We build laboratory robots to order for universities and technical colleges. Several customers want a small four-arm delta robot that hangs over a bench cell, for pick-and-place exercises and for experiments with one motor more than the motion needs.

1. Four identical driven arms carry one platform, which moves in three directions and stays level.
2. Payload is 0.5 kg, suction cup included, at up to 1 g anywhere in the work space.
3. The work space is a cylinder 220 mm across and 150 mm high. The tool port stays within 600 mm below the stand, and all moving parts within a 650 mm circle.
4. It must repeat 25 mm up, 200 mm across and 25 mm down at 1 g without pauses.
5. The tool offers an M5 port for customers' suction cups. Vacuum, 0.6 bar below atmosphere, comes from the cabinet in a 3 mm hose.
6. The customer's cabinet feeds four servo motors at 220 V, 400 W in all.
7. At a stop or a mains failure, the loaded platform may sink 20 mm at most. An arm that overruns must not hit a motor or plug.
8. Students will handle it when it is off: allow for 150 N of hand push, sideways, at the end of an arm.
9. It works in a dry room, in a closed cell. The drives must stay visible for teaching.
10. It hangs from the stand by M5 screws. One person lifts it into place, so 6 kg at most.
11. A technician changes belts, if any, and the hose with hand tools, and resets the arms' zero without measuring equipment.
12. We sell about ten a year. The robot without cabinet should cost us under €5,000 to build.

Our shop has saws, lathes, milling machines, a grinder, a welding bench, a sheet-metal corner and 3D printers. Suppliers do castings, laser cutting, moulding, heat treatment and surface finishes.

---

**What the work space asks of the arms**

I set the shoulders 117.6 mm from the centre and 38.5 mm below the frame's top, and the platform's joints 42 mm from its centre. Upper arms are 135 mm and forearms 405 mm. The work cylinder then lies 330 to 480 mm under the shoulders.

- Highest arm: platform 110 mm toward it, at the top, gives 29.4° above level.
- Lowest arm: platform 110 mm away, at the bottom, gives 80.1° below level. The swing is set at -30° to 85°.
- Lowest tool port in the work space: 480 + 38.5 + 20 = 538.5 mm below the stand.
- Forearm's sideways lean: asin(110/405) = 15.8°. A 300 mm forearm would lean 21.5°, more than a rod end's 20°.

The 650 mm circle would allow an upper arm of about 185 mm. An arm of 135 mm already reaches the whole cylinder, and a longer one needs more torque for the same force.

A 200 mm move at 1 g peaks at √(9.81 × 0.2) = 1.4 m/s. That asks less than 500°/s of a shoulder, so I set 600°/s.

**Main choices**

| Choice | Taken | Rejected, and why |
|---|---|---|
| Drive | 100 W servo, one 2.8:1 belt stage | Motor straight on the shoulder: 0.32 N m rated, against about 0.82 N m just to hold the payload at the edge. Low-play gearheads: four of them weigh on the €5,000, and they hide the drive |
| Motor position | Under the cross, in a pinwheel | Above the cross: that face belongs to the stand |
| Frame | Slotted 20 x 20 profile, 0.37 kg of it | A 260 mm square plate, 10 mm thick: 1.8 kg, which brings the robot over the 6 kg allowed |
| Forearm joints | Lined rod ends on pins | Sprung ball cups: more tilt, but a student's push can pull them apart |
| Small pulley | Carried on both sides | Overhung on the motor: 149 N where about 69 N is allowed |

**Torque at each shoulder**

The motor gives 0.32 N m rated, and its peak is limited to 1.0 N m. Through 42:15 teeth that is 0.89, rounded down, and 2.8 N m. I estimate the need at the cylinder's edge as 2.35 N m at 1 g, and as 0.75 N m RMS for the repeated cycle. Both are to be tested. At 600°/s the motor turns at only 280 rpm.

Each motor has a 0.38 N m spring-applied brake, which holds 0.38 × 2.8 = 1.06 N m at the shoulder.

**Keeping the belt's pull off the motor**

The 15-tooth pulley has a pitch radius of 7.16 mm, so 1.0 N m pulls 140 N. I set 75 N in each strand. At the peak one strand carries 145 N, of about 180 N allowed for a 9 mm belt, and the other keeps 5 N.

The strands lie 17.1° off the line of centres. Their pull is 143 N along that line and 41 N across it, 149 N together, 17.25 mm from the motor's flange.

A 10 x 15 x 4 bearing therefore stands beyond the pulley, 26 mm from the flange. With the motor's front bearing taken as 4 mm behind the flange, the outboard bearing takes 149 × 21.25/30 = 106 N and the motor 43 N. The bearing's support sits on a post of the motor plate, inside the belt's loop. Its outer ring floats endwise, so the motor alone locates its shaft.

**Shoulder**

A 608 and a 698 bearing sit on an 8 mm shaft, 30.5 mm from centre to centre. The 608 is fixed between a step and the motor plate. A wave washer loads both.

A 150 N push at the elbow gives 150 × 135 = 20 N m. That is about 440 MPa at the shaft's 7.6 mm undercut, so the shaft is 42CrMo4 at 36 HRC. Hub and pulley clamp on it, because reversing torque would work a plain key loose; the keys set their angle.

Each housing has a tenon in a milled seat of its rail, which sets the axis's height and radius without measuring.

**When an arm overruns**

At 88° the arm's tube meets a polyurethane buffer on a shoulder screw in the housing. I allow 520 N there, an estimate for a loaded arm that drops with its brake released. Upward, the arm meets its rail's end at about 36°.

**Pieces, materials and processes**

At ten a year, patterns and dies don't pay. Everything made here comes from stock profile, plate, tube or bar.

| Family | Material | Process, and what it asks |
|---|---|---|
| Rails | 6063-T6 profile | Sawn; seats and holes machined |
| Brackets, housings, motor plates, straps, supports | 6061-T6 | Milled; round inside corners |
| Hubs, elbows, platform, tool bridge | 6061-T6 | Milled; bores reamed, hub broached and slit |
| Upper arms | 6063-T6 square tube | Sawn, drilled |
| Shoulder shafts | 42CrMo4 | Turned, hardened, ground; undercuts for the wheel |
| Pins, journals, spacers | Stainless 303 | Turned; pins and journals ground |
| Tube fittings | 6061-T6 | Turned, lug milled |
| Forearm tubes | Carbon fibre, 10 x 8 | Bought, cut to 302.5 mm |
| Tool head and body | 11SMnPb30 | Turned, drilled for air |

Motors, pulleys, belts, bearings, rod ends, buffers and hose fittings are bought.

**Leads and hose**

Each motor's power and encoder leads hang straight down to keyed plugs. Because the leads are fixed to the motor, its rear strap is in two halves that go on from the sides.

The vacuum hose runs along the back of one arm in two clips, then down a forearm under four ties, with a slack loop at each joint. It plugs in at both ends.

**Assembly and service**

1. Dowel and bracket the cross; add the four stubs.
2. Build each shoulder, seat its tenon and screw it on.
3. Fit motors and straps, then slide each belt on with both pulleys.
4. Fit journal, bearing and support. With the motor slack, lever it back and lock the support, so that this takes the belt's pull. Then lock the motor where it settles.
5. Clamp on the bonded arms; fit the stops.
6. Fit pins, platform and forearms. Jam nuts lock the rod ends in their fittings first, since thread locker alone would have to keep each forearm's length. The forearms are then bonded on one two-pin jig, so that their lengths agree.
7. Connect the hose. Drop a 3 mm gauge pin through each rail into its hub, and teach the zero.

**Check against the brief**

| Need | Verdict |
|---|---|
| 1. Level platform, four drives | Met by paired forearms; one drive's fault must stop all four |
| 2. 0.5 kg at 1 g | To be tested; 2.35 of 2.8 N m estimated |
| 3. Work space | Met: arms at -29.4° to 80.1°, port at 538.5 mm, or 588 mm with every arm at 85°; moving parts inside a 600 mm circle, hose loop included |
| 4. Cycle | To be tested; 0.75 of 0.89 N m estimated |
| 5. M5 port, 3 mm hose | Met; the cup counts as payload |
| 6. 220 V, 400 W | Met: four 100 W motors |
| 7. Sink 20 mm, safe overrun | To be tested; 15 mm estimated from standstill, buffers at 88°. Missed if the mains fail in the cycle's downward move: its peak of √(9.81 × 0.025) = 0.5 m/s covers 20 mm in the 0.04 s before the brakes close. The drives must brake it on stored energy, which isn't settled yet |
| 8. 150 N push | Shaft holds, at about 440 MPa of some 900 MPa yield; the screwed joints of housings and frame are to be tested |
| 9. Dry room, visible drives | Met; belts and rod ends run open |
| 10. M5 mounting, 6 kg | M5 nuts fit the top slots; 4.9 kg estimated, brakes and stops included; to be weighed |
| 11. Service | Hose and zero met. Belts missed in part: a new belt needs a tension meter besides hand tools, the outboard support must come off, and the zero is taught again. Before release, a sprung lever, its one fixed force found by trial, must replace the meter; the model doesn't have this lever yet |
| 12. €5,000 | Not costed; belt stages, stock profile and bought joints serve it, but suppliers' prices and shop hours must be added up before release |

Further weak spots:

- The outboard bearing helps only if the tensioning order is kept. With 0.02 mm of run-out, I estimate the moment at the motor's flange at 1.53 N m; the motor's supplier must confirm that its bearings allow it.
- The 90 mm motor with brake must be confirmed with its supplier when it is ordered.

design.py (build123d, millimetres) builds the pieces and their assembly, and ends with product, the parts list, where each made piece names the folder of its shop programs. Its other words: bodies: what moves as one, the first standing still; joins: how the copies of a body hold; joints: a tree, each at 0 in the pose drawn; flexible: thin and springy; stops: copies that meet at the end of a range; loops: pins that close a linkage; couples: gears, screws, belts and cables; cables: drawn only; order: each copy with the way it comes from, and how far; show: about six seconds of the product at work; stands: false if it is held, hung or bolted down; mounted: what a wall, door or bench holds; in_place: wound, tied or threaded where it sits; yearly: how many are made in a year; spec: the ratings, loads, sizes and flows of such a product; drives: what moves each axis; tools: tool points with their payload. Part 1 of 2:

FILE: design.py
"""Four-arm delta robot: four belt-driven arms hang under a cross of T-slot profile and carry a rigid platform."""
import math

from build123d import *


# Linkage
CHAINS = range(4)
TOP = 443  # top of the frame over the tool tip
SHOULDER_R, SHOULDER_DROP = 117.6, 38.5
ARM, FOREARM, PAIR, PLATFORM_R = 135, 405, 50, 42
SWING = (-30, 85)  # arm angle from level, positive downward: a work cylinder of 220 x 150
TILT = 20  # sideways swing of a rod end on its spacer
POSE = (0, 10, 20)  # centre of the platform
SHOULDER_Z = TOP - SHOULDER_DROP

# Screw holes and edges
M2_5, M3, M5 = 2.5, 3, 5
CLEAR_M2_5, CLEAR_M3 = 2.9, 3.4
CORE_M2_5, CORE_M3, CORE_M5 = 2.05, 2.5, 4.2
SINK_M3 = 6.8
NUT_AF, NUT_H, PIN_SCREW_FLANGE = 5.5, 2.4, 6.9
LEAD_IN = 0.3

# Frame: 20 x 20 profile with 6 mm slots
RAIL, RAIL_CORNER, RAIL_BORE = 20, 1.5, 4.2
SLOT_MOUTH, SLOT, SLOT_LIP, SLOT_ROOM, SLOT_DEPTH, RAIL_WEB = 8.2, 6.2, 1.8, 11, 6.1, 1.5
LONG_RAIL, STUB_RAIL = 260, 73
SHORT_RAIL = (LONG_RAIL - RAIL) / 2
RAIL_Z = TOP - RAIL / 2
BRACKET, BRACKET_H, BRACKET_LEG, BRACKET_CHEEK, BRACKET_HOLE = 20, 19, 3, 2, 12
BRACKET_BLEND = 3.2  # round corners in the pocket
DOWEL, DOWEL_L, DOWEL_DEPTH = 5, 40, 13  # one ISO 2338 pin lines up the three rails of the cross
TENON_W, TENON_H, TENON_L, TENON_FIT, HOUSED = 18, 3.5, 3.5, 0.04, 2  # each shoulder is housed in its rail's lower edge
ZERO_PIN = 3  # with the arm level, a gauge pin drops through the rail into the hub, and the encoder's zero is taught
DRIVER_HOLE = 6  # through each stub, in line with the inner screw of the next motor's strap

# Belt stage: 3 mm pitch (3GT), 15 and 42 teeth, a belt of 177 x 9 with six teeth in mesh
PITCH, SMALL_TEETH, LARGE_TEETH, BELT_W = 3, 15, 42, 9
PITCH_LINE, TOOTH_H, TOOTH_R, BELT_BACK = 0.381, 1.14, 0.9, 1.27
SMALL_FLANGE, LARGE_FLANGE, FLANGE_T, PULLEY_FACE = 16, 42, 1, 10.5
SMALL_HUB_L, LARGE_HUB, LARGE_HUB_L, FLANGE_SEAT, FLANGE_SEAM = 7, 25, 7.5, 21, 0.8
SET_SCREW_TURNS = (45, -45)  # from below, where a straight driver reaches both; the first bears on the motor shaft's flat
MOTOR_R, MOTOR_DROP = 73.8, 40.5
MOTOR_X, MOTOR_Y = MOTOR_R - SHOULDER_R, SHOULDER_DROP - MOTOR_DROP  # from the shoulder axis

# Servo motor, 40 mm flange: pilot 30, four holes on a 46 circle, shaft 8
MOTOR, MOTOR_FLANGE, MOTOR_FLAT = 40, 5, 23.4
MOTOR_L = 90
PILOT, PILOT_H, BOLT_CIRCLE, MOTOR_HOLE = 30, 2.5, 46, 4.5
MOTOR_SHAFT, MOTOR_SHAFT_L, SHAFT_FLAT = 8, 25, 0.5
CENTRE_TAP = 8  # the M3 centre hole in the shaft's end
BOLT_PITCH = BOLT_CIRCLE / math.sqrt(2)
MOTOR_RIB, RIB_AT, MOTOR_SEAMS = 42, 14, (50, 57)  # the stator shows as a round rib in each corner; stations count back from the flange
CAP_SCREW_D, CAP_SCREW_AT, CAP_SCREW_SINK = 4, 28.4, 4
TIE_SCREW_PITCH, TIE_SCREW_H = 28, 3  # the rear shield's four screws, sunk in the ribs
BOX_AT, BOX_L, BOX_W, BOX_H, GROMMET = 18, 27, 24, 14.5, 12  # power box
OUTLET, OUTLET_H, GLAND_H, BOX_EDGE = 14, 9.5, 5.5, 1.2  # encoder outlet, flush with the end cap
OUTLET_AT = 78
BOOT_AT, BOOT_DROP = 4, 35.5  # end of the power lead's moulded elbow
POWER_LEAD, ENCODER_LEAD, PLUG_DROP = 7, 5, 53.5

# Shoulder: stations along the shaft count from the arm's middle plane toward the pulley
HOUSING_W, HOUSING_L, HOUSING_BELLY = 25, 38, 9
TAB_T, TAB_TOP, TAB_PITCH, GUSSET = 3.5, 37.5, 13, 13
TAB_HOLE_Y = SHOULDER_DROP - RAIL / 2
BEARING_D, BEARING_W, INNER_RING, BEARING_BALL = 19, 6, 11.5, 3.2  # the floating bearing, a 698-2RS
FIXED_D, FIXED_W, FIXED_INNER, FIXED_BALL, PLATE_BORE = 22, 7, 12.5, 4, 19  # the fixed bearing, a 608-2RS between the housing's step and the plate
LIP_T, LIP_BORE, WAVE_T = 1.5, 15, 0.5  # a wave washer puts 18 N through the balls of both
PLATE_T, PLATE_PILOT, PLATE_EDGE, TENSION = 3, 1, 21, 1  # motor, outboard support and straps slide 1 each way to tension the belt
PLATE_SCREWS = [(-5.5, -14.5), (5.5, -14.5)]
PLATE_TAP, PLATE_DRILL = 9, 11
PLATE_TOP = SHOULDER_DROP - RAIL
FOOT_W, FOOT_L, FOOT_HOLE = 18, 14, 9
SHAFT, JOURNAL_FIT, CLAMP_FIT, COLLAR = 8, 0.005, 0.01, 11  # journals k5, ends g6
SET_FLAT_W = 4  # a sunk flat, in which the hub's set screw keeps the arm from walking off
UNDERCUT_D, UNDERCUT_W = 7.6, 1  # run-out for the grinding wheel
CENTRE_HOLE = 1.8  # depth of the 60 degree centres on which the shaft is ground
SPACER_D, SHAFT_SPACER_BORE, SPACER_L = 11, 8.1, 2.5
KEY, KEY_L, KEYSEAT, KEYWAY = 2, 12, 1.2, 1  # DIN 6885 A
CLAMP_L, CLAMP_CUT, CLAMP_REACH, CLAMP_SLIT = 6.4, 0.8, 2.5, 1.5  # hub and pulley each clamp the shaft with two slit jaws
CLAMP_SCREW_AT, CLAMP_SEAT, CLAMP_NOTCH, CLAMP_BLEND, CLAMP_SCREW_L = 7, 7, 1.5, 2.7, 14  # M3, 12.9, tightened to 1.5 N m
FRONT = RAIL / 2 + HOUSING_L
REAR_BEARING = RAIL / 2 + LIP_T + WAVE_T
FRONT_BEARING = FRONT + PLATE_PILOT - FIXED_W
COLLAR_L = FRONT_BEARING - REAR_BEARING - BEARING_W
PULLEY_AT = FRONT_BEARING + FIXED_W + SPACER_L
TEETH_AT = PULLEY_AT + LARGE_HUB_L + FLANGE_T
SHAFT_END = TEETH_AT + PULLEY_FACE + FLANGE_T
KEYS_AT = (0, (PULLEY_AT + SHAFT_END) / 2)
STRAP_W, STRAP_H, STRAP_L, STRAP_PLAY, STRAP_CORNER = 46, 45, 11, 0.4, 3.2
STRAP_GAP, STRAP_TAB_T, STRAP_TOP, STRAP_PITCH = 15, 3, 38, 30
STRAP_SEAM = 0.6  # between the strap's two halves, under the motor
STRAP_HOLE_Y = MOTOR_DROP - RAIL / 2
DRIVER_HOLE_AT = MOTOR_R - STRAP_PITCH / 2 - RAIL / 2

# Outboard bearing of the small pulley, which takes the belt's pull off the motor; stations count from the motor's flange and axis
OUTBOARD_D, OUTBOARD_BORE, OUTBOARD_W, OUTBOARD_INNER, OUTBOARD_BALL = 15, 10, 4, 11.4, 1.6  # a 6700-2RS, its outer ring floating
OUTBOARD_ROOM, JOURNAL_GAP = 0.5, 0.2  # on either side of the bearing; between the journal and the pulley's teeth
OUTBOARD_AT = SHAFT_END - FRONT + OUTBOARD_ROOM
JOURNAL_AT, JOURNAL_END = TEETH_AT + PULLEY_FACE + JOURNAL_GAP - FRONT, OUTBOARD_AT + OUTBOARD_W
SUPPORT_D, SUPPORT_LID, SUPPORT_BLEND = 18, 1, 3.2
SUPPORT_T = OUTBOARD_W + OUTBOARD_ROOM + SUPPORT_LID
POST_AT, POST_L, POST_W, POST_CORNER = 9.5, 12.5, 9, 1.5  # on the motor plate, inside the belt's loop
PAD_AT, PAD_L, PAD_W, PAD_H, PAD_BLEND = 16, 13, 20, 4.5, 4.2  # the post's root, behind the large pulley
PILOT_ROOM = PLATE_T + 0.2  # the pilot's slot runs on under the post
SUPPORT_SCREWS = [(12.5, 0), (19, 0)]

# Upper arm
HUB_D, HUB_L, HUB_NECK = 24, 27, 16
HUB_FRONT = REAR_BEARING - SPACER_L
HUB_BACK = HUB_FRONT - HUB_L
NUT_SLOT_L, NUT_SLOT_W, NUT_SLOT_AT, NUT_DEPTH = 8.2, 2.7, 7, 4
TUBE, TUBE_WALL, TUBE_CORNER, TUBE_HOLE = 15, 1.5, 1.5, 15
ELBOW_D, BARREL_L, ELBOW_NECK, ELBOW_COLLAR, BARREL_EDGE = 20, 27, 14, 14, 1
TUBE_L = ARM - HUB_NECK - ELBOW_NECK
SPIGOT, SPIGOT_L, SPIGOT_CORNER = 11.7, 22, 1  # 0.15 a side for the epoxy
NECK_BLEND = 5.2
COLLAR_BEVEL, COLLAR_BEVEL_L = 1, 3.9  # the collars' bevels stop short of the barrels

# Lower stop: past the end of its swing, each arm's tube meets a buffer on a shoulder screw, between the hub and the motor
STOP_ANGLE, STOP_AT = SWING[1] + 3, 22  # where they touch, and how far out along the arm
STOP_PIN, STOP_PIN_L, STOP_PIN_FIT, STOP_THREAD_L, STOP_HEAD, STOP_HEAD_H = 6, 25, 0.03, 9.5, 10, 4.5  # ISO 7379
STOP_SEAT, BUFFER_D = 6, 14
BUFFER_L = STOP_PIN_L - STOP_SEAT
EAR_D, EAR_L, EAR_BLEND = 12, TAB_T + GUSSET, 8.2  # the housing's ear, which takes the screw
STOP = Vector(STOP_AT, -(TUBE + BUFFER_D) / 2).rotate(Axis.Z, -STOP_ANGLE)  # from the shoulder axis

# Ball joints: male rod ends of the POS5 pattern
BALL, BALL_W, BALL_BORE, SLIP_FIT = 11.1, 8, 5, 0.02
EYE_D, EYE_W, EYE_NECK, EYE_L = 16, 6, 13, 33
JAM_AF, JAM_H = 8, 2.7  # locks each rod end against its fitting
BALL_SPACER_D, BALL_SPACER_TIP, BALL_SPACER_BORE = 7, 6.6, 5.1  # a shoulder for the ball
BALL_SPACER_L = (PAIR - BALL_W - BARREL_L) / 2
PIN_L = PAIR + BALL_W - 0.6  # short of the stack, so that the end screws clamp the balls
PIN_TAP, PIN_DRILL = 9, 11

# Forearm
ROD_D, ROD_BORE = 10, 8
FITTING_AT, FITTING_L, FITTING_TAP = 21, 30, 15
PLUG_D, PLUG_L = 7.8, 20  # 0.1 a side for the epoxy
LUG_AT, LUG_T, LUG_W, LUG_OUT, LUG_CORNER = 13, 2.5, 9, 9.5, 1.5
BOND_GAP = 0.25  # at each end of the tube: a two-pin jig, not the threads, gives each forearm its length within 0.05
ROD_AT = FITTING_AT + FITTING_L + BOND_GAP
ROD_L = FOREARM - 2 * ROD_AT
LUG_TURNS = (0, 0, -90, -90, 180, 180, 90, -90)  # from outward, forearm by forearm

# Platform and tool
PLATFORM, PLATFORM_T, PLATFORM_CORNER, PLATFORM_EDGE = 62, 10, 5, 1
WINDOW, WINDOW_CORNER = 20, 2.8  # round corners
BOSS_NECK_W, BOSS_NECK_T, BOSS_BLEND, BOSS_EDGE = 10, 7, 3.2, 0.5
BRIDGE, BRIDGE_T, BRIDGE_SCREW_R, BRIDGE_TAP, BRIDGE_DRILL = 32, 2, 12.5, 6, 7.5  # 2 mm of edge at the holes
REGISTER_H, REGISTER_FIT, TOOL_PILOT = 1.5, 0.04, 8  # the bridge is centred in the window, and the tool in the bridge
HEAD_AF, HEAD_H, HEAD_CORNERS = 15, 10, 16.6
HEAD_TAP, HEAD_DRILL, STUD_L, RELIEF_D, RELIEF_W = 6.2, 8.4, 5, 3.7, 1.5  # the head is a cap nut on the body's M5 stud
BODY_D, BODY_L = 10, 18.5
TIP_D, TIP_L, TIP_EDGE = 8.5, 6.5, 0.1

# The tool is a hollow stem that takes a suction cup; its stations count from the face that seats under the bridge
STEM_COLLAR, STEM_AF, STEM_COLLAR_T, STEM_BORE = 13, 11, 3, 2
CUP_TAP, CUP_DRILL, CUP_MOUTH = 7, 17, 5.4  # the tip is an M5 port to ISO 16030: the cup's stud seals on its flat face
PORT_AT, PORT_WAY, PORT_TAP = 7.2, 150, 4.5  # an M3 port in a far flat of the head
BRIDGE_TOP = REGISTER_H + BRIDGE_T
TIP_AT = REGISTER_H - BODY_L
TIP_FACE = TIP_AT - TIP_L

# The tool's hose, 3 x 2 polyurethane, runs along the back of the far arm and of one of its forearms, and plugs in at both ends
HOSE_CHAIN, HOSE_ROD, HOSE = 1, 3, 3
CLIP_T, CLIP_W, CLIP_EYE, CLIP_REACH = 0.8, 6, 2.8, 6.2  # the clips' linings squeeze the hose by 0.2
TIE_W, TIE_T, TIE_HEAD = 2.5, 1, 4
TIES = ((335, 0), (255, 0), (175, 0), (85, 180))  # from the lower ball, and the hose's side of the tube, from outward
PUSH_IN_D, PUSH_IN_L, PUSH_IN_CORNER, PUSH_IN_AT, PUSH_IN_STUD = 5.6, 12, 6, 6, 3
PUSH_IN_DEPTH, PUSH_IN_BORE, RELEASE_RING = 8, 1.5, 1.5
UNION_D, UNION_LEG, UNION_DROP, UNION_EAR, UNION_EAR_T = 7, 13, 3, 12, 3

ON_BASE = (Align.CENTER, Align.CENTER, Align.MIN)
UNDER_BASE = (Align.CENTER, Align.CENTER, Align.MAX)


def turned(*corners):
    """Half section (radius, z) of a round piece."""
    with BuildSketch(Plane.XZ) as half:
        with BuildLine():
            Polyline(*corners, close=True)
        make_face()
    return half.sketch


def rims(part, radius):
    """The full circles of that radius among a piece's edges."""
    return [e for e in part.edges().filter_by(GeomType.CIRCLE) if e.is_closed and abs(e.radius - radius) < 1e-4]


# ---------------------------------------------------------------- frame

def rail_outline():
    """Corners of the profile's section."""
    half, floor = RAIL / 2, RAIL / 2 - SLOT_DEPTH
    web = RAIL_WEB / math.sqrt(2)
    flank = [(SLOT_MOUTH / 2, half), (SLOT / 2, half - (SLOT_MOUTH - SLOT) / 2), (SLOT / 2, half - SLOT_LIP),
             (SLOT_ROOM / 2, half - SLOT_LIP), (SLOT_ROOM / 2, SLOT_ROOM / 2 + web), (floor - web, floor)]
    side = [(half, half), *flank, *[(-x, y) for x, y in flank[::-1]]]
    return [(x * c - y * s, x * s + y * c) for c, s in ((1, 0), (0, 1), (-1, 0), (0, -1)) for x, y in side]


def rail(length):
    with BuildPart() as piece:
        with BuildSketch(Plane.YZ) as section:
            Polygon(*rail_outline(), align=None)
            fillet(section.vertices().sort_by_distance((0, 0, 0))[-4:], RAIL_CORNER)
            Circle(RAIL_BORE / 2, mode=Mode.SUBTRACT)
        extrude(amount=length)
    return piece.part


def shoulder_seat():
    """What a rail loses over a shoulder's axis: the tenon's housing, on the -y side, and the zero pin's hole."""
    with BuildPart() as seat:
        with Locations((0, 0, -RAIL / 2)):
            Box(TENON_W, RAIL / 2, HOUSED, align=(Align.CENTER, Align.MAX, Align.MIN))
        Cylinder(ZERO_PIN / 2, RAIL)
    return seat.part


def make_long_rail():
    with BuildPart() as piece:
        add(rail(LONG_RAIL))
        with Locations((LONG_RAIL / 2, 0, 0)):
            Cylinder(DOWEL / 2, RAIL, rotation=(90, 0, 0), mode=Mode.SUBTRACT)
            with PolarLocations(SHOULDER_R, 2):
                add(shoulder_seat(), mode=Mode.SUBTRACT)
    return piece.part


def make_short_rail():
    with BuildPart() as piece:
        add(rail(SHORT_RAIL))
        Cylinder(DOWEL / 2, 2 * DOWEL_DEPTH, rotation=(0, 90, 0), mode=Mode.SUBTRACT)
        with Locations((SHOULDER_R - RAIL / 2, 0, 0)):
            add(shoulder_seat(), mode=Mode.SUBTRACT)
    return piece.part


def make_stub_rail():
    with BuildPart() as piece:
        add(rail(STUB_RAIL))
        with Locations((DRIVER_HOLE_AT, 0, 0)):
            Cylinder(DRIVER_HOLE / 2, RAIL, rotation=(90, 0, 0), mode=Mode.SUBTRACT)
    return piece.part


def make_dowel():
    with BuildPart() as dowel:
        Cylinder(DOWEL / 2, DOWEL_L, align=ON_BASE)
        chamfer(rims(dowel, DOWEL / 2), 0.5)
    return dowel.part


def bracket_pocket():
    """The room between the cheeks, open toward +x."""
    with BuildSketch() as pocket:
        with Locations((BRACKET_LEG, 0)):
            RectangleRounded(BRACKET + 2 * BRACKET_BLEND, BRACKET_H - 2 * BRACKET_CHEEK, BRACKET_BLEND, align=(Align.MIN, Align.CENTER))
    return pocket.sketch


def make_corner_bracket():
    with BuildPart() as bracket:
        Cylinder(BRACKET, BRACKET_H, 90, align=(Align.MIN, Align.MIN, Align.CENTER))
        extrude(Plane.YZ.offset(BRACKET_LEG) * bracket_pocket(), amount=BRACKET, mode=Mode.SUBTRACT)
        with Locations(*BRACKET_SEATS):
            Cylinder(CLEAR_M3 / 2, BRACKET_LEG, align=ON_BASE, mode=Mode.SUBTRACT)
    return bracket.part


def make_slot_nut():
    """M3 sliding nut for a 6 mm slot; z = 0 is the profile's face."""
    flank = [(2.9, -0.6), (2.9, -SLOT_LIP), (5, -SLOT_LIP), (5, -3.2), (3.2, -5)]
    with BuildPart() as nut:
        with BuildSketch(Plane.YZ):
            Polygon(*[(-y, z) for y, z in flank], *flank[::-1], align=None)
        extrude(amount=5, both=True)
        Hole(M3 / 2)
    return nut.part


# ---------------------------------------------------------------- shoulder

def make_bearing_housing():
    """Origin on the shaft's axis, in the face that lies on the rail."""
    r = HOUSING_W / 2
    with BuildPart() as housing:
        with BuildSketch():
            with Locations((0, -HOUSING_BELLY / 2)):
                SlotCenterToCenter(HOUSING_BELLY, HOUSING_W, rotation=90)
        extrude(amount=HOUSING_L)
        with BuildSketch(Plane.YZ):  # tab and gusset
            Polygon((0, 0), (TAB_TOP, 0), (TAB_TOP, TAB_T), (GUSSET, TAB_T), (0, TAB_T + GUSSET), align=None)
        extrude(amount=r, both=True)
        with BuildSketch(), Locations((0, -HOUSING_BELLY)):  # ear for the stop
            reach = STOP - Vector(0, -HOUSING_BELLY)
            add(neck(r, EAR_D, reach.length, EAR_BLEND), rotation=math.degrees(math.atan2(reach.Y, reach.X)))
            with Locations(reach):
                Circle(EAR_D / 2)
        extrude(amount=EAR_L)
        with Locations(Pos(STOP) * FLIP):
            Hole(STOP_PIN / 2, STOP_SEAT)
            Hole(M5 / 2, EAR_L)
        with BuildSketch() as tenon:  # its top sets the axis's height and its flanks the radius
            with Locations((0, PLATE_TOP + HOUSED)):
                Rectangle(TENON_W - TENON_FIT, TENON_H, align=(Align.CENTER, Align.MAX))
            chamfer(tenon.vertices(), 0.5)
        extrude(amount=-TENON_L)
        with Locations((0, 0, HOUSING_L)):
            Hole(FIXED_D / 2, FIXED_W - PLATE_PILOT)
            Hole(BEARING_D / 2, HOUSING_L - LIP_T)
            Hole(LIP_BORE / 2)
            with Locations(*PLATE_SCREWS):
                Hole(M3 / 2, PLATE_TAP)
                Hole(CORE_M3 / 2, PLATE_DRILL)
        with Locations((0, TAB_HOLE_Y, TAB_T)), GridLocations(TAB_PITCH, 0, 2, 1):
            Hole(CLEAR_M3 / 2)
        chamfer([max(rims(housing, d / 2), key=lambda e: e.center().Z) for d in (FIXED_D, BEARING_D)], LEAD_IN)
        chamfer(min(rims(housing, STOP_PIN / 2), key=lambda e: e.center().Z), LEAD_IN)
    return housing.part


def post_section():
    """Origin on the motor's axis."""
    with BuildSketch() as section:
        with Locations((POST_AT, 0)):
            RectangleRounded(POST_L, POST_W, POST_CORNER, align=(Align.MIN, Align.CENTER))
    return section.sketch


def make_motor_plate():
    """Origin on the shaft's axis, in the face that closes the housing."""
    r, edge = HOUSING_W / 2, MOTOR_X - PLATE_EDGE
    bottom, knee = -HOUSING_BELLY - r, MOTOR_X + MOTOR / 2
    with BuildPart() as plate:
        with BuildSketch() as outline:
            with BuildLine():
                Polyline((0, r), (knee + 9, r), (knee, PLATE_TOP), (edge, PLATE_TOP), (edge, bottom), (0, bottom))
                RadiusArc((0, bottom), (r, -HOUSING_BELLY), -r)
                Line((r, -HOUSING_BELLY), (r, 0))
                RadiusArc((r, 0), (0, r), -r)
            make_face()
            fillet(outline.vertices().filter_by_position(Axis.X, knee, knee + 10), 6)
            fillet(outline.vertices().group_by(Axis.X)[0], 2)
            Circle(PLATE_BORE / 2, mode=Mode.SUBTRACT)
            with Locations((MOTOR_X, MOTOR_Y)), GridLocations(BOLT_PITCH, BOLT_PITCH, 2, 2):  # slots to tension the belt
                SlotCenterToCenter(2 * TENSION, CLEAR_M3, mode=Mode.SUBTRACT)
        extrude(amount=PLATE_T)
        on_motor = Plane(origin=(MOTOR_X, MOTOR_Y, 0))
        with BuildSketch(on_motor) as root:  # pad and post of the outboard support
            add(post_section())
            with Locations((PAD_AT, 0)):
                RectangleRounded(PAD_L, PAD_W, 1, align=(Align.MIN, Align.CENTER))
            fillet(root.vertices().sort_by_distance((PAD_AT, 0, 0))[:2], PAD_BLEND)
        extrude(amount=PLATE_T + PAD_H)
        extrude(on_motor * post_section(), amount=OUTBOARD_AT)
        with Locations(on_motor.offset(OUTBOARD_AT)), Locations(*SUPPORT_SCREWS):
            Hole(M3 / 2, PLATE_TAP)
            Hole(CORE_M3 / 2, PLATE_DRILL)
        with BuildSketch(on_motor):
            SlotCenterToCenter(2 * TENSION, PILOT + 0.1)
        extrude(amount=PILOT_ROOM, mode=Mode.SUBTRACT)
        with Locations((MOTOR_X, PLATE_TOP - PLATE_T / 2, 0)):  # foot under the stub rail
            Box(FOOT_W, PLATE_T, FOOT_L, align=ON_BASE)
        with Locations(Pos(MOTOR_X, PLATE_TOP, FOOT_HOLE) * Rot(-90, 0, 0)):
            Hole(CLEAR_M3 / 2, PLATE_T)
        Cylinder(FIXED_D / 2, PLATE_PILOT, align=ON_BASE, mode=Mode.SUBTRACT)  # centres on the fixed bearing, and clamps its outer ring
        chamfer(min(rims(plate, FIXED_D / 2), key=lambda e: e.center().Z), LEAD_IN)
        with Locations((0, 0, PLATE_T)), Locations(*PLATE_SCREWS):
            CounterSinkHole(CLEAR_M3 / 2, SINK_M3 / 2, counter_sink_angle=90)
    return plate.part


def strap_half():
    """Origin on the motor's axis, in the face that lies on the rail. It goes on from the side, and is pushed home against the motor."""
    with BuildPart() as strap:
        Box(STRAP_W, STRAP_H, STRAP_L, align=ON_BASE)
        Box(STRAP_W, STRAP_TOP, STRAP_TAB_T, align=(Align.CENTER, Align.MIN, Align.MIN))
        with BuildSketch():
            RectangleRounded(MOTOR, MOTOR + STRAP_PLAY, STRAP_CORNER)
            Rectangle(STRAP_GAP, STRAP_TOP, align=(Align.CENTER, Align.MIN))
        extrude(amount=STRAP_L, mode=Mode.SUBTRACT)
        split(bisect_by=Plane.YZ.offset(STRAP_SEAM / 2))
        with Locations((STRAP_PITCH / 2, STRAP_HOLE_Y, STRAP_TAB_T)):
            Hole(CLEAR_M3 / 2)
    return strap.part


def make_inner_motor_strap():
    return strap_half()


def make_outer_motor_strap():
    with BuildPart() as strap:
        mirror(strap_half(), about=Plane.YZ)
    return strap.part


def make_shoulder_shaft():
    """Journals either side of the collar; hub and pulley are clamped on the ends, and clocked by keys."""
    end, journal = (SHAFT - CLAMP_FIT) / 2, (SHAFT + JOURNAL_FIT) / 2
    rear, front = REAR_BEARING + BEARING_W, FRONT_BEARING + FIXED_W
    mouth = CENTRE_HOLE * math.tan(math.radians(30))
    with BuildPart() as shaft:
        revolve(turned((0, HUB_BACK + CENTRE_HOLE), (mouth, HUB_BACK), (end, HUB_BACK), (end, REAR_BEARING), (journal, REAR_BEARING), (journal, rear),
                       (COLLAR / 2, rear), (COLLAR / 2, FRONT_BEARING), (journal, FRONT_BEARING), (journal, front),
                       (end, front), (end, SHAFT_END), (mouth, SHAFT_END), (0, SHAFT_END - CENTRE_HOLE)), Axis.Z)
        chamfer([rim for rim in rims(shaft, end) if not REAR_BEARING - 1 < rim.center().Z < front + 1], 0.5)
        with BuildSketch(Plane.XY.offset(rear - UNDERCUT_W), Plane.XY.offset(FRONT_BEARING)):
            Circle(COLLAR / 2)
            Circle(UNDERCUT_D / 2, mode=Mode.SUBTRACT)
        extrude(amount=UNDERCUT_W, mode=Mode.SUBTRACT)
        with BuildSketch(Plane(origin=(SHAFT / 2 - KEYSEAT, 0, 0), x_dir=(0, 0, 1), z_dir=(1, 0, 0))):
            with Locations(*[(at, 0) for at in KEYS_AT]):
                SlotOverall(KEY_L, KEY)
        extrude(amount=KEY, mode=Mode.SUBTRACT)
        with Locations(HUB_SET_SCREW * Pos(0, 0, SHAFT / 2 - SHAFT_FLAT)):
            Box(SHAFT, SET_FLAT_W, SHAFT_FLAT, align=ON_BASE, mode=Mode.SUBTRACT)
    return shaft.part


def ring(outside, bore, length):
    with BuildPart() as piece:
        Cylinder(outside / 2, length, align=ON_BASE)
        Hole(bore / 2)
    return piece.part


def make_shaft_spacer():
    return ring(SPACER_D, SHAFT_SPACER_BORE, SPACER_L)


def inner_ring(outside, inner, width, ball, bore=SHAFT):
    with BuildPart() as piece:
        add(ring(inner, bore, width))
        chamfer(rims(piece, bore / 2), LEAD_IN)
        with Locations((0, 0, width / 2)):  # the deep groove
            Torus((outside + bore) / 4, ball / 2 + 0.02, mode=Mode.SUBTRACT)
    return piece.part


def outer_ring(outside, inner, width, ball, bore=SHAFT):
    """With its seals and its row of balls as one ring."""
    with BuildPart() as piece:
        add(ring(outside, inner + 0.1, width))
        chamfer(rims(piece, outside / 2), LEAD_IN)
        with Locations((0, 0, width / 2)):
            Torus((outside + bore) / 4, ball / 2)
    return piece.part


def make_bearing_inner():
    return inner_ring(BEARING_D, INNER_RING, BEARING_W, BEARING_BALL)


def make_bearing_outer():
    return outer_ring(BEARING_D, INNER_RING, BEARING_W, BEARING_BALL)


def make_fixed_bearing_inner():
    return inner_ring(FIXED_D, FIXED_INNER, FIXED_W, FIXED_BALL)


def make_fixed_bearing_outer():
    return outer_ring(FIXED_D, FIXED_INNER, FIXED_W, FIXED_BALL)


def clamp_cuts(cut_side):
    """What frees the two jaws of a clamp. z = 0 is its screw's plane; the cross cut lies above (1) or below (-1)."""
    far = LARGE_HUB
    with BuildPart() as cuts:
        with BuildSketch():
            Rectangle(far, CLAMP_SLIT, align=(Align.MAX, Align.CENTER))
            with Locations((-CLAMP_NOTCH, -CLAMP_SEAT)):  # notch for the screw's head
                RectangleRounded(far, far, CLAMP_BLEND, align=(Align.MAX, Align.MAX))
        extrude(amount=CLAMP_L / 2, both=True)
        with Locations((CLAMP_REACH, 0, cut_side * (CLAMP_L + CLAMP_CUT) / 2)):
            Box(far, 2 * far, CLAMP_CUT, align=(Align.MAX, Align.CENTER, Align.CENTER))
        with Locations(CLAMP_SCREW):
            Cylinder(CLEAR_M3 / 2, CLAMP_SEAT, align=UNDER_BASE)
            Cylinder(M3 / 2, far, align=UNDER_BASE)
    return cuts.part


def make_wave_washer():
    """The room that it fills as fitted, without its waves."""
    return ring(BEARING_D - 0.4, LIP_BORE, WAVE_T)


def make_key():
    with BuildPart() as key:
        with BuildSketch():
            SlotOverall(KEY_L, KEY)
        extrude(amount=KEY)
    return key.part


def make_stop_screw():
    """z = 0 is under its head; its plain shank lies in the ear's seat, and bottoms there."""
    shank, neck_at, head = (STOP_PIN - STOP_PIN_FIT) / 2, -STOP_PIN_L, STOP_HEAD / 2
    outline = [(M5 / 2, neck_at), (shank, neck_at), (shank, 0), (head, 0), (head, STOP_HEAD_H - 0.4), (head - 0.4, STOP_HEAD_H)]
    return screw(outline, M5, STOP_PIN_L + STOP_THREAD_L, 3, STOP_HEAD_H)


def make_stop_buffer():
    return ring(BUFFER_D, STOP_PIN, BUFFER_L)


# ---------------------------------------------------------------- belt stage

def tip_radius(teeth):
    return teeth * PITCH / (2 * math.pi) - PITCH_LINE


def toothed(teeth):
    """Section of a pulley for 3 mm pitch round-tooth belts."""
    root = tip_radius(teeth) - TOOTH_H
    with BuildSketch() as section:
        Circle(tip_radius(teeth))
        with PolarLocations(root, teeth):
            SlotOverall(3, 2 * TOOTH_R, align=(Align.MIN, Align.CENTER), mode=Mode.SUBTRACT)
    return section.sketch


def make_motor_pulley():
    """z = 0 where the teeth begin. Its outer flange is the journal's."""
    with BuildPart() as pulley:
        extrude(toothed(SMALL_TEETH), amount=PULLEY_FACE)
        Cylinder(SMALL_FLANGE / 2, SMALL_HUB_L, align=UNDER_BASE)
        Hole(MOTOR_SHAFT / 2)
        chamfer(rims(pulley, MOTOR_SHAFT / 2), 0.5)
        with Locations(*SMALL_SET_SCREWS):
            Cylinder(M3 / 2, SMALL_FLANGE / 2, align=ON_BASE, mode=Mode.SUBTRACT)
    return pulley.part


def make_pulley_journal():
    """z = 0 is the motor's flange. Its H7 socket is centred on the shaft's end and screwed down on it; the bearing's seat is k5"""
    seat, shoulder, flange_top = (OUTBOARD_BORE + JOURNAL_FIT) / 2, OUTBOARD_INNER / 2, OUTBOARD_AT - OUTBOARD_ROOM
    with BuildPart() as journal:
        revolve(turned((0, JOURNAL_AT), (SMALL_FLANGE / 2, JOURNAL_AT), (SMALL_FLANGE / 2, flange_top), (shoulder, flange_top),
                       (shoulder, OUTBOARD_AT), (seat, OUTBOARD_AT), (seat, JOURNAL_END), (0, JOURNAL_END)), Axis.Z)
        Cylinder(MOTOR_SHAFT / 2, MOTOR_SHAFT_L, align=ON_BASE, mode=Mode.SUBTRACT)
        with Locations((0, 0, JOURNAL_END)):
            Hole(CLEAR_M3 / 2)
        chamfer([max(rims(journal, seat), key=lambda e: e.center().Z), min(rims(journal, MOTOR_SHAFT / 2), key=lambda e: e.center().Z)], LEAD_IN)
    return journal.part


def make_outboard_bearing_inner():
    return inner_ring(OUTBOARD_D, OUTBOARD_INNER, OUTBOARD_W, OUTBOARD_BALL, OUTBOARD_BORE)


def make_outboard_bearing_outer():
    return outer_ring(OUTBOARD_D, OUTBOARD_INNER, OUTBOARD_W, OUTBOARD_BALL, OUTBOARD_BORE)


def make_outboard_support():
    """Origin on the motor's axis, in the face that lies on the post. A cap with an H7 seat, whose slotted tail follows the motor"""
    with BuildPart() as support:
        with BuildSketch():
            add(neck(SUPPORT_D / 2, POST_W, SUPPORT_SCREWS[-1][0], SUPPORT_BLEND))
            with Locations(SUPPORT_SCREWS[-1]):
                Circle(POST_W / 2)
            with Locations(*SUPPORT_SCREWS):
                SlotCenterToCenter(2 * TENSION, CLEAR_M3, mode=Mode.SUBTRACT)
        extrude(amount=SUPPORT_T)
        with Locations(FLIP):
            Hole(OUTBOARD_D / 2, SUPPORT_T - SUPPORT_LID)
            Hole(MOTOR_SHAFT / 2)
        chamfer(min(rims(support, OUTBOARD_D / 2), key=lambda e: e.center().Z), LEAD_IN)
    return support.part


def make_shoulder_pulley():
    """z = 0 where the teeth begin."""
    with BuildPart() as pulley:
        extrude(toothed(LARGE_TEETH), amount=PULLEY_FACE)
        with Locations((0, 0, -FLANGE_T), (0, 0, PULLEY_FACE)):
            Cylinder(LARGE_FLANGE / 2, FLANGE_T, align=ON_BASE)
        with Locations((0, 0, -FLANGE_T)):
            Cylinder(LARGE_HUB / 2, LARGE_HUB_L, align=UNDER_BASE)
        with BuildSketch(Plane.XY.offset(PULLEY_FACE + FLANGE_T)):  # seam of the staked flange
            Circle((FLANGE_SEAT + FLANGE_SEAM) / 2)
            Circle((FLANGE_SEAT - FLANGE_SEAM) / 2, mode=Mode.SUBTRACT)
        extrude(amount=-FLANGE_SEAM, mode=Mode.SUBTRACT)
        Hole(SHAFT / 2)
        chamfer(rims(pulley, SHAFT / 2), LEAD_IN)
        extrude(keyed_bore(), amount=SHAFT_END, both=True, mode=Mode.SUBTRACT)
        with Locations(PULLEY_CLAMP):
            add(clamp_cuts(1), mode=Mode.SUBTRACT)
    return pulley.part


def make_belt():
    """Origin on the shoulder axis; the teeth that lie in the pulleys' grooves are left out."""
    centres = math.hypot(MOTOR_X, MOTOR_Y)
    small, large = tip_radius(SMALL_TEETH), tip_radius(LARGE_TEETH)
    slant = math.asin((large - small) / centres)
    span = centres * math.cos(slant)
    with BuildPart() as belt:
        with BuildSketch():
            for grow, mode in ((BELT_BACK, Mode.ADD), (0, Mode.SUBTRACT)):
                a = Vector(-centres, 0) + Vector(-math.sin(slant), math.cos(slant)) * (small + grow)
                b = Vector(-math.sin(slant), math.cos(slant)) * (large + grow)
                with BuildLine():
                    Line(b, a)
                    ThreePointArc(a, (-centres - small - grow, 0), (a.X, -a.Y))
                    Line((a.X, -a.Y), (b.X, -b.Y))
                    ThreePointArc((b.X, -b.Y), (large + grow, 0), b)
                make_face(mode=mode)
            for side in (1, -1):
                strand = Rot(0, 0, side * math.degrees(slant)) * Pos(-span / 2 - 1, side * (large - 0.15))
                with Locations(strand), GridLocations(PITCH, 0, 10, 1):
                    Circle(TOOTH_R - 0.05)
        extrude(amount=BELT_W / 2, both=True)
    return belt.part


# ---------------------------------------------------------------- motor and leads

def make_motor_case():
    """z = 0 is the flange face, the shaft points to +z, the leads hang toward -y."""
    half, bend = MOTOR / 2, 9
    with BuildSketch() as section:
        RectangleRounded(MOTOR, MOTOR, 3)
        with GridLocations(MOTOR + MOTOR_FLAT, MOTOR + MOTOR_FLAT, 2, 2):  # corner reliefs for the flange nuts
            RectangleRounded(MOTOR, MOTOR, 4.5, mode=Mode.SUBTRACT)
    with BuildSketch() as ribbed:
        Circle(MOTOR_RIB / 2)
        Rectangle(MOTOR, MOTOR, mode=Mode.INTERSECT)
        add(section.sketch)
    with BuildSketch() as seam:
        Rectangle(MOTOR + 2, MOTOR + 2)
        scale(ribbed.sketch, 0.97, mode=Mode.SUBTRACT)
    with BuildPart() as case:
        with BuildSketch():
            RectangleRounded(MOTOR, MOTOR, 3)
        extrude(amount=-MOTOR_FLANGE)
        extrude(section.sketch, amount=-RIB_AT)
        extrude(Pos(0, 0, -RIB_AT) * ribbed.sketch, amount=RIB_AT - MOTOR_L)
        for at in MOTOR_SEAMS:  # seams of the rear shield and the encoder cap
            extrude(Pos(0, 0, -at) * seam.sketch, amount=-0.6, mode=Mode.SUBTRACT)
        with Locations((0, 0, -MOTOR_SEAMS[0])), GridLocations(TIE_SCREW_PITCH, TIE_SCREW_PITCH, 2, 2):
            Cylinder(CAP_SCREW_D / 2 + 0.4, MOTOR_SEAMS[1] - MOTOR_SEAMS[0], align=UNDER_BASE, mode=Mode.SUBTRACT)
            Cylinder(CAP_SCREW_D / 2, TIE_SCREW_H, align=UNDER_BASE)
        with Locations((0, CAP_SCREW_AT / 2, CAP_SCREW_SINK - MOTOR_L)), GridLocations(CAP_SCREW_AT, 0, 2, 1):  # the cap's two sunk screws
            Cylinder(CAP_SCREW_D / 2 + 0.4, CAP_SCREW_SINK, align=UNDER_BASE, mode=Mode.SUBTRACT)
            Cylinder(CAP_SCREW_D / 2, 2, align=UNDER_BASE)
        with BuildSketch(Plane.XY.offset(CAP_SCREW_SINK - MOTOR_L - 2)), Locations((0, CAP_SCREW_AT / 2)), GridLocations(CAP_SCREW_AT, 0, 2, 1):
            RegularPolygon(1, 6)
        extrude(amount=1.2, mode=Mode.SUBTRACT)
        with Locations((0, 0, -MOTOR_L)):  # recess for the name plate
            Box(MOTOR_FLAT, 10, 1.2, align=ON_BASE, mode=Mode.SUBTRACT)
        Cylinder(PILOT / 2, PILOT_H, align=ON_BASE)
        with Locations((0, 0, PILOT_H)):
            Hole(11, 1)
        with GridLocations(BOLT_PITCH, BOLT_PITCH, 2, 2):
            Hole(MOTOR_HOLE / 2, MOTOR_FLANGE)
        with BuildSketch(Plane.XZ.offset(half)) as power_box:
            with Locations((0, -BOX_AT - BOX_L / 2)):
                Rectangle(BOX_W, BOX_L)
            chamfer(power_box.vertices(), BOX_EDGE)
        extrude(amount=BOX_H)
        with Locations((0, -half - BOX_H, -BOX_AT - BOX_L / 2)), GridLocations(BOX_W, 0, 2, 1):  # a notch for each latch
            Box(4, 5, 6, mode=Mode.SUBTRACT)
        with BuildSketch(Plane.XY.offset(-BOX_AT)):  # seam of the lead's grommet
            with Locations((0, -half)):
                SlotCenterToCenter(2 * (BOOT_DROP - bend - half), GROMMET + 1, rotation=90)
                SlotCenterToCenter(2 * (BOOT_DROP - bend - half), GROMMET, rotation=90, mode=Mode.SUBTRACT)
            Rectangle(MOTOR, MOTOR, mode=Mode.SUBTRACT)
        extrude(amount=-0.5, mode=Mode.SUBTRACT)
        with BuildLine(Plane.ZY) as elbow:  # moulded elbow of the power lead
            Line((-BOX_AT, bend - BOOT_DROP), (-BOOT_AT - bend, bend - BOOT_DROP))
            RadiusArc((-BOOT_AT - bend, bend - BOOT_DROP), (-BOOT_AT, -BOOT_DROP), bend)
        with BuildSketch(Plane(origin=(0, bend - BOOT_DROP, -BOX_AT))):
            Circle(POWER_LEAD / 2 + 0.2)
        sweep(path=elbow.line)
        with BuildSketch(Plane.XZ.offset(half)) as outlet:  # the encoder lead leaves the cap through a fixed gland
            with Locations((0, -MOTOR_L)):
                Rectangle(OUTLET, MOTOR_L - OUTLET_AT + OUTLET / 2, align=(Align.CENTER, Align.MIN))
            chamfer(outlet.vertices(), BOX_EDGE)
        extrude(amount=OUTLET_H)
        with BuildSketch(Plane.XZ.offset(half + OUTLET_H)), Locations((0, -OUTLET_AT)):
            RegularPolygon(6.5, 6)
        extrude(amount=3)
        with Locations(GLAND):
            Cylinder(5, GLAND_H, align=ON_BASE)
        revolve(rotor_section(0.03, 0.5), Axis.Z, mode=Mode.SUBTRACT)
    return case.part


def rotor_section(play=0, gap=0):
    shaft, magnets = MOTOR_SHAFT / 2 + play, 9 + gap
    return turned((0, -62 - gap), (shaft, -62 - gap), (shaft, -50 - play), (magnets, -50 - play), (magnets, -13 + play),
                  (shaft, -13 + play), (shaft, MOTOR_SHAFT_L), (0, MOTOR_SHAFT_L))


def make_motor_rotor():
    with BuildPart() as rotor:
        revolve(rotor_section(), Axis.Z)
        chamfer(rotor.edges().sort_by(Axis.Z)[-1], 0.5)
        with Locations((0, 0, MOTOR_SHAFT_L)):
            Hole(M3 / 2, CENTRE_TAP)
        with Locations(Rot(0, 0, SET_SCREW_TURNS[0]) * Pos(0, SHAFT_FLAT - MOTOR_SHAFT / 2, PILOT_H + 2)):  # flat for the set screw
            Box(MOTOR_SHAFT, 1, 8, align=(Align.CENTER, Align.MAX, Align.MIN), mode=Mode.SUBTRACT)
    return rotor.part


def plug_face(poles, body, at):
    """Keyed silos and the latch of a plug of 4.2 mm pitch with poles x poles contacts."""
    with BuildPart() as face:
        with Locations((0, 0, at)):
            Box(body, body, 10, align=UNDER_BASE)
        with BuildSketch(Plane.XY.offset(at - 10)):
            with GridLocations(4.2, 4.2, poles, poles):
                RectangleRounded(3.8, 3.8, 1.2)
                Circle(1, mode=Mode.SUBTRACT)
        extrude(amount=-10)
        with BuildSketch(Plane.YZ):
            Polygon((body / 2, at - 6), (body / 2, at - 8), (body / 2 + 1, at - 8), (body / 2 + 1, at - 15), (body / 2 + 2.2, at - 15),
                    (body / 2 + 2.8, at - 1), (body / 2 + 1.6, at - 1), (body / 2 + 1.2, at - 6), align=None)
        extrude(amount=2, both=True)
    return face.part


def make_power_plug():
    """z = 0 where the lead goes in."""
    with BuildPart() as plug:
        Cylinder(4, 4.5, align=UNDER_BASE)
        for z, size in ((-4.5, 7.5), (-19, 12)):
            with BuildSketch(Plane.XY.offset(z)) as hood:
                Rectangle(size, size)
                chamfer(hood.vertices(), 1)
        loft()
        with BuildSketch(Plane.XY.offset(-19)) as band:
            Rectangle(12.8, 12.8)
            chamfer(band.vertices(), 1)
        extrude(amount=-2)
        add(plug_face(2, 10, -20))
    return plug.part

def make_encoder_plug():
    """z = 0 where the lead goes in."""
    flank = [(4.5, 0), (4.5, -4.5), (9, -14), (9, -24.5)]
    with BuildPart() as plug:
        with BuildSketch(Plane.YZ):
            Polygon(*[(-y, z) for y, z in flank], *flank[::-1], align=None)
        extrude(amount=8, both=True)
        add(plug_face(3, 14.5, -24.5))
    return plug.part


# ---------------------------------------------------------------- upper arm

def keyed_bore():
    with BuildSketch() as bore:
        Circle(SHAFT / 2)
        Rectangle(SHAFT / 2 + KEYWAY, KEY, align=(Align.MIN, Align.CENTER))
    return bore.sketch


def neck(radius, width, length, blend):
    """A barrel's section, with a neck that runs out along +x."""
    with BuildSketch() as section:
        Circle(radius)
        Rectangle(length, width, align=(Align.MIN, Align.CENTER))
        fillet([v for v in section.vertices() if 0 < v.X < length and abs(abs(v.Y) - width / 2) < 1e-6], blend)
    return section.sketch


def collar_section(collar):
    with BuildSketch() as section:
        Rectangle(collar, collar)
        chamfer(section.vertices(), COLLAR_BEVEL)
    return section.sketch


def arm_end(diameter, collar, length):
    """Collar and square spigot for one end of the arm's tube."""
    with BuildPart() as end:
        extrude(neck(diameter / 2, collar, length - COLLAR_BEVEL_L, NECK_BLEND), amount=collar / 2, both=True)
        extrude(Plane.YZ.offset(length) * collar_section(collar), amount=-COLLAR_BEVEL_L)
        with BuildSketch(Plane.YZ.offset(length)):
            RectangleRounded(SPIGOT, SPIGOT, SPIGOT_CORNER)
        extrude(amount=SPIGOT_L)
        chamfer(end.edges().group_by(Axis.X)[-1], 0.5)
        with Locations((length + TUBE_HOLE, 0)):
            Hole(CLEAR_M3 / 2)
    return end.part


def make_arm_hub():
    with BuildPart() as hub:
        with Locations((0, 0, HUB_BACK)):
            Cylinder(HUB_D / 2, HUB_L, align=ON_BASE)
        chamfer(rims(hub, HUB_D / 2), BARREL_EDGE)
        add(arm_end(HUB_D, TUBE, HUB_NECK))
        Hole(SHAFT / 2)
        chamfer(rims(hub, SHAFT / 2), LEAD_IN)
        extrude(keyed_bore(), amount=HUB_L, both=True, mode=Mode.SUBTRACT)
        with BuildSketch(Plane.XY.offset(HUB_BACK)), Locations((0, -NUT_SLOT_AT)):  # takes the set screw's nut
            RectangleRounded(NUT_SLOT_L, NUT_SLOT_W, 1)
        extrude(amount=NUT_DEPTH + NUT_AF / 2, mode=Mode.SUBTRACT)
        with Locations(HUB_SET_SCREW):
            Cylinder(CLEAR_M3 / 2, HUB_D / 2, align=ON_BASE, mode=Mode.SUBTRACT)
        Cylinder(ZERO_PIN / 2, HUB_D / 2, rotation=(-90, 0, 0), align=ON_BASE, mode=Mode.SUBTRACT)
        with Locations(HUB_CLAMP):
            add(clamp_cuts(-1), mode=Mode.SUBTRACT)
    return hub.part


def make_upper_arm():
    with BuildPart() as arm:
        with BuildSketch(Plane.YZ):
            RectangleRounded(TUBE, TUBE, TUBE_CORNER)
            Rectangle(TUBE - 2 * TUBE_WALL, TUBE - 2 * TUBE_WALL, mode=Mode.SUBTRACT)
        extrude(amount=TUBE_L)
        with Locations((TUBE_HOLE, 0), (TUBE_L - TUBE_HOLE, 0)):
            Hole(CLEAR_M3 / 2)
    return arm.part


def make_elbow():
    with BuildPart() as elbow:
        Cylinder(ELBOW_D / 2, BARREL_L)
        chamfer(rims(elbow, ELBOW_D / 2), BARREL_EDGE)
        add(arm_end(ELBOW_D, ELBOW_COLLAR, ELBOW_NECK))
        Hole(BALL_BORE / 2)
        chamfer(rims(elbow, BALL_BORE / 2), LEAD_IN)
    return elbow.part


# ---------------------------------------------------------------- forearm

def make_cross_pin():
    """Slides through barrel, spacers and balls; tapped for an end screw on each side."""
    with BuildPart() as pin:
        Cylinder((BALL_BORE - SLIP_FIT) / 2, PIN_L)
        chamfer(pin.edges().filter_by(GeomType.CIRCLE), LEAD_IN)
        with Locations(Pos(0, 0, PIN_L / 2), Pos(0, 0, -PIN_L / 2) * Rot(180, 0, 0)):
            Hole(M3 / 2, PIN_TAP)
            Hole(CORE_M3 / 2, PIN_DRILL)
    return pin.part


def make_ball_spacer():
    with BuildPart() as spacer:
        revolve(turned((BALL_SPACER_BORE / 2, 0), (BALL_SPACER_D / 2, 0), (BALL_SPACER_D / 2, BALL_SPACER_L / 2),
                       (BALL_SPACER_TIP / 2, BALL_SPACER_L), (BALL_SPACER_BORE / 2, BALL_SPACER_L)), Axis.Z)
    return spacer.part


def make_rod_end_eye():
    """Origin at the ball's centre, the shank along +z, the bore along y."""
    with BuildPart() as eye:
        with BuildSketch(Plane.XZ):
            with BuildLine():
                head = CenterArc((0, 0), EYE_D / 2, -90, 118)
                Polyline(head @ 1, (M5 / 2, EYE_NECK), (M5 / 2, EYE_L - 0.5), (M5 / 2 - 0.5, EYE_L), (0, EYE_L), head @ 0)
            make_face()
        revolve(axis=Axis.Z)
        Box(2 * EYE_D, EYE_W, 3 * EYE_L, mode=Mode.INTERSECT)
        with Locations(Rot(90, 0, 0)):
            Sphere(BALL / 2 + 0.03, mode=Mode.SUBTRACT)
        with Locations(Plane.XZ.offset(EYE_W / 2), Plane.ZX.offset(EYE_W / 2)):  # rim of the liner
            Hole(BALL / 2 + 0.3, 0.2)
    return eye.part


def make_rod_end_ball():
    with BuildPart() as ball:
        Sphere(BALL / 2)
        Box(2 * BALL, 2 * BALL, BALL_W, mode=Mode.INTERSECT)
        Hole(BALL_BORE / 2)
    return ball.part


def make_tube_fitting():
    """z = 0 is the end that takes the rod end; the lug holds it while that is screwed in."""
    with BuildPart() as fitting:
        revolve(turned((0, 0), (ROD_D / 2, 0), (ROD_D / 2, FITTING_L), (PLUG_D / 2, FITTING_L),
                       (PLUG_D / 2, FITTING_L + PLUG_L), (0, FITTING_L + PLUG_L)), Axis.Z)
        ends = fitting.edges().filter_by(GeomType.CIRCLE).sort_by(Axis.Z)
        chamfer([ends[0], ends[-1]], 0.5)
        with BuildSketch(Plane.XY.offset(LUG_AT)) as lug:
            Rectangle(LUG_OUT, LUG_W, align=(Align.MIN, Align.CENTER))
            fillet(lug.vertices().group_by(Axis.X)[-1], LUG_CORNER)
        extrude(amount=LUG_T)
        Hole(CORE_M5 / 2)  # right through, so that the air escapes when it is bonded
        Cylinder(M5 / 2, FITTING_TAP, align=ON_BASE, mode=Mode.SUBTRACT)
    return fitting.part


def make_forearm_tube():
    return ring(ROD_D, ROD_BORE, ROD_L)


# ---------------------------------------------------------------- platform and tool

def make_platform():
    with BuildPart() as boss:  # one pin boss, along z, its neck toward +x
        Cylinder(PLATFORM_T / 2, BARREL_L)
        chamfer(rims(boss, PLATFORM_T / 2), BOSS_EDGE)
        extrude(neck(PLATFORM_T / 2, BOSS_NECK_T, PLATFORM_R - PLATFORM / 2, BOSS_BLEND), amount=BOSS_NECK_W / 2, both=True)
        Hole(BALL_BORE / 2)
        chamfer(rims(boss, BALL_BORE / 2), LEAD_IN)
    with BuildPart() as platform:
        with BuildSketch():
            RectangleRounded(PLATFORM, PLATFORM, PLATFORM_CORNER)
        extrude(amount=PLATFORM_T / 2, both=True)
        levels = platform.edges().group_by(Axis.Z)
        chamfer(levels[0] + levels[-1], PLATFORM_EDGE)
        with BuildSketch():
            RectangleRounded(WINDOW, WINDOW, WINDOW_CORNER)
        extrude(amount=PLATFORM_T, both=True, mode=Mode.SUBTRACT)
        with Locations((0, 0, PLATFORM_T / 2)), PolarLocations(BRIDGE_SCREW_R, 4):
            Hole(M2_5 / 2, BRIDGE_TAP)
            Hole(CORE_M2_5 / 2, BRIDGE_DRILL)
        with PolarLocations(PLATFORM_R, len(CHAINS)):
            add(boss.part, rotation=(90, 0, 180))
    return platform.part


def make_tool_bridge():
    """z = 0 lies on the platform."""
    with BuildPart() as bridge:
        with BuildSketch():
            RectangleRounded(BRIDGE, BRIDGE, 1)
        extrude(amount=BRIDGE_T)
        with BuildSketch():
            RectangleRounded(WINDOW - REGISTER_FIT, WINDOW - REGISTER_FIT, WINDOW_CORNER)
        extrude(amount=-REGISTER_H)
        Hole(TOOL_PILOT / 2)
        chamfer(bridge.edges().group_by(Axis.Z)[0], LEAD_IN)
        with PolarLocations(BRIDGE_SCREW_R, 4):
            Hole(CLEAR_M2_5 / 2)
    return bridge.part


def make_tool_head():
    r = HEAD_CORNERS / 2
    with BuildPart() as head:
        revolve(turned((0, 0), (r, 0), (r, HEAD_H - 0.5), (r - 0.5, HEAD_H), (0, HEAD_H)), Axis.Z)
        with BuildSketch():
            RegularPolygon(HEAD_AF / 2, 6, major_radius=False)
        extrude(amount=HEAD_H, mode=Mode.INTERSECT)
        with Locations(FLIP):
            Hole(M5 / 2, HEAD_TAP)
            Hole(CORE_M5 / 2, HEAD_DRILL)
        with Locations(HEAD_PORT):
            Hole(M3 / 2, PORT_TAP)
            Hole(CORE_M3 / 2, HEAD_AF / 2)
    return head.part


def make_tool_body():
    """The stem: the cup's port, a collar with two flats for a spanner, the pilot and the stud. The air passes right through."""
    pilot, neck_at, top = (TOOL_PILOT - SLIP_FIT) / 2, BRIDGE_TOP - RELIEF_W, BRIDGE_TOP + STUD_L
    with BuildPart() as body:
        revolve(turned((0, TIP_FACE), (TIP_D / 2, TIP_FACE), (TIP_D / 2, TIP_AT), (BODY_D / 2, TIP_AT), (BODY_D / 2, -STEM_COLLAR_T),
                       (STEM_COLLAR / 2, -STEM_COLLAR_T), (STEM_COLLAR / 2, 0), (pilot, 0), (pilot, neck_at), (RELIEF_D / 2, neck_at),
                       (RELIEF_D / 2, BRIDGE_TOP), (M5 / 2, BRIDGE_TOP), (M5 / 2, top), (0, top)), Axis.Z)
        chamfer([max(rims(body, pilot), key=lambda e: e.center().Z), min(rims(body, BODY_D / 2), key=lambda e: e.center().Z)], LEAD_IN)
        chamfer(min(rims(body, TIP_D / 2), key=lambda e: e.center().Z), TIP_EDGE)
        chamfer(body.edges().sort_by(Axis.Z)[-1], 0.6)
        Box(STEM_AF, 2 * STEM_COLLAR, 2 * (top - TIP_FACE), mode=Mode.INTERSECT)
        with Locations(Pos(0, 0, TIP_FACE) * FLIP):
            CounterSinkHole(M5 / 2, CUP_MOUTH / 2, CUP_TAP, counter_sink_angle=90)
            Hole(CORE_M5 / 2, CUP_DRILL)
        with Locations(Pos(0, 0, TIP_FACE + CUP_DRILL) * FLIP):
            CounterSinkHole(STEM_BORE / 2, CORE_M5 / 2, counter_sink_angle=140)
    return body.part


def push_in_leg(diameter, length):
    """A push-in port along z, with its release ring; the hose bottoms PUSH_IN_DEPTH inside."""
    r, ring_at, floor = diameter / 2, length - RELEASE_RING, length - PUSH_IN_DEPTH
    with BuildPart() as leg:
        revolve(turned((0, 0), (r, 0), (r, ring_at - 0.6), (r - 0.7, ring_at - 0.6), (r - 0.7, ring_at), (r, ring_at), (r, length),
                       (HOSE / 2, length), (HOSE / 2, floor), (0, floor)), Axis.Z)
    return leg.part


def make_hose_fitting():
    """A swivel elbow; z = 0 is the face that seals on the head."""
    with BuildPart() as fitting:
        Cylinder(M3 / 2, PUSH_IN_STUD, align=UNDER_BASE)
        with BuildSketch():
            RegularPolygon(NUT_AF / 2, 6, major_radius=False)
        extrude(amount=PUSH_IN_AT - PUSH_IN_CORNER / 2)
        with Locations(FITTING_CORNER):
            Box(PUSH_IN_CORNER, PUSH_IN_CORNER, PUSH_IN_CORNER)
            add(push_in_leg(PUSH_IN_D, PUSH_IN_L))
            Cylinder(PUSH_IN_BORE / 2, PUSH_IN_L, align=ON_BASE, mode=Mode.SUBTRACT)
        with Locations((0, 0, PUSH_IN_AT + PUSH_IN_BORE)):
            Cylinder(PUSH_IN_BORE / 2, PUSH_IN_AT + PUSH_IN_BORE + PUSH_IN_STUD, align=UNDER_BASE, mode=Mode.SUBTRACT)
    return fitting.part


def make_hose_clip():
    """A lined P-clip; origin on its bolt, the hose runs along x."""
    r = CLIP_EYE / 2 + CLIP_T
    with BuildPart() as clip:
        with BuildSketch(Plane.YZ):
            Polygon((-CLIP_W / 2, 0), (CLIP_REACH, 0), (CLIP_REACH, CLIP_T), (-CLIP_W / 2, CLIP_T), align=None)
            with Locations((CLIP_REACH, r)):
                Circle(r)
                Circle(CLIP_EYE / 2, mode=Mode.SUBTRACT)
        extrude(amount=CLIP_W / 2, both=True)
        Hole(CLEAR_M3 / 2)
    return clip.part


def make_hose_tie():
    """Drawn tight round the forearm's tube, which stands on the origin, and the hose, which lies on its +x side."""
    centres = (ROD_D + HOSE) / 2
    slant = Vector(1, 0).rotate(Axis.Z, math.degrees(math.acos((ROD_D - HOSE) / 2 / centres)))
    with BuildPart() as tie:
        with BuildSketch():
            for grow, mode in ((TIE_T, Mode.ADD), (0, Mode.SUBTRACT)):
                tube, hose = ROD_D / 2 + grow, HOSE / 2 + grow
                a, b = slant * tube, Vector(centres, 0) + slant * hose
                with BuildLine():
                    Line(b, a)
                    ThreePointArc(a, (-tube, 0), (a.X, -a.Y))
                    Line((a.X, -a.Y), (b.X, -b.Y))
                    ThreePointArc((b.X, -b.Y), (centres + hose, 0), b)
                make_face(mode=mode)
        extrude(amount=TIE_W / 2, both=True)
        with Locations((-(ROD_D + TIE_T) / 2, 0, 0)):
            Box(TIE_HEAD - TIE_T, TIE_HEAD, TIE_HEAD, align=(Align.MAX, Align.CENTER, Align.CENTER))
    return tie.part


def make_hose_union():
    """Origin on its screw, in the face that lies on the rail. The cabinet's hose plugs in from above (+y), the robot's along z."""
    with BuildPart() as union:
        with BuildSketch():
            SlotCenterPoint((-UNION_EAR / 2 + 1, 0), (0, 0), UNION_D - 0.4)
        extrude(amount=UNION_EAR_T)
        Hole(CLEAR_M3 / 2)
        with Locations(UNION_CORNER):
            Box(UNION_D, UNION_D, UNION_D)
        with Locations(UNION_CORNER, UNION_CORNER * Rot(-90, 0, 0)):
            add(push_in_leg(UNION_D, UNION_LEG))
            Cylinder(PUSH_IN_BORE / 2, UNION_LEG, align=ON_BASE, mode=Mode.SUBTRACT)
    return union.part


# ---------------------------------------------------------------- screws and nuts

def screw(head, d, length, key, top):
    """A socket screw with that half section of head; z = 0 is the face that bears on the work."""
    tip = 0.12 * d
    with BuildPart() as piece:
        revolve(turned((0, -length), (d / 2 - tip, -length), (d / 2, tip - length), *head, (0, top)), Axis.Z)
        with BuildSketch(Plane.XY.offset(top)):
            RegularPolygon(key / 2, 6, major_radius=False)
        extrude(amount=-0.6 * key, mode=Mode.SUBTRACT)
    return piece.part


def make_button_screw(length):
    """ISO 7380 M3."""
    r, high = 2.85, 1.65
    with BuildPart() as piece:
        add(screw([(M3 / 2, 0), (r, 0), (r, high)], M3, length, 2, high))
        fillet(max(rims(piece, r), key=lambda e: e.center().Z), 0.8 * high)
    return piece.part


def make_flange_screw():
    """ISO 7380-2 M3 x 8."""
    r, rim, dome, high = PIN_SCREW_FLANGE / 2, 0.7, 2.6, 1.65
    with BuildPart() as piece:
        add(screw([(M3 / 2, 0), (r, 0), (r, rim), (dome, rim), (dome, high)], M3, 8, 2, high))
        fillet(max(rims(piece, dome), key=lambda e: e.center().Z), 0.9)
    return piece.part


def make_cap_screw(d, length, head, key):
    """ISO 4762."""
    return screw([(d / 2, 0), (head / 2, 0), (head / 2, d - 0.2), (head / 2 - 0.2, d)], d, length, key, d)


def make_countersunk_screw():
    """ISO 10642 M3 x 10."""
    return screw([(M3 / 2, -1.86), (3.36, 0)], M3, 10, 2, 0)


def make_set_screw(d, length):
    """ISO 4026."""
    return screw([(d / 2, 0)], d, length, d / 2, 0)
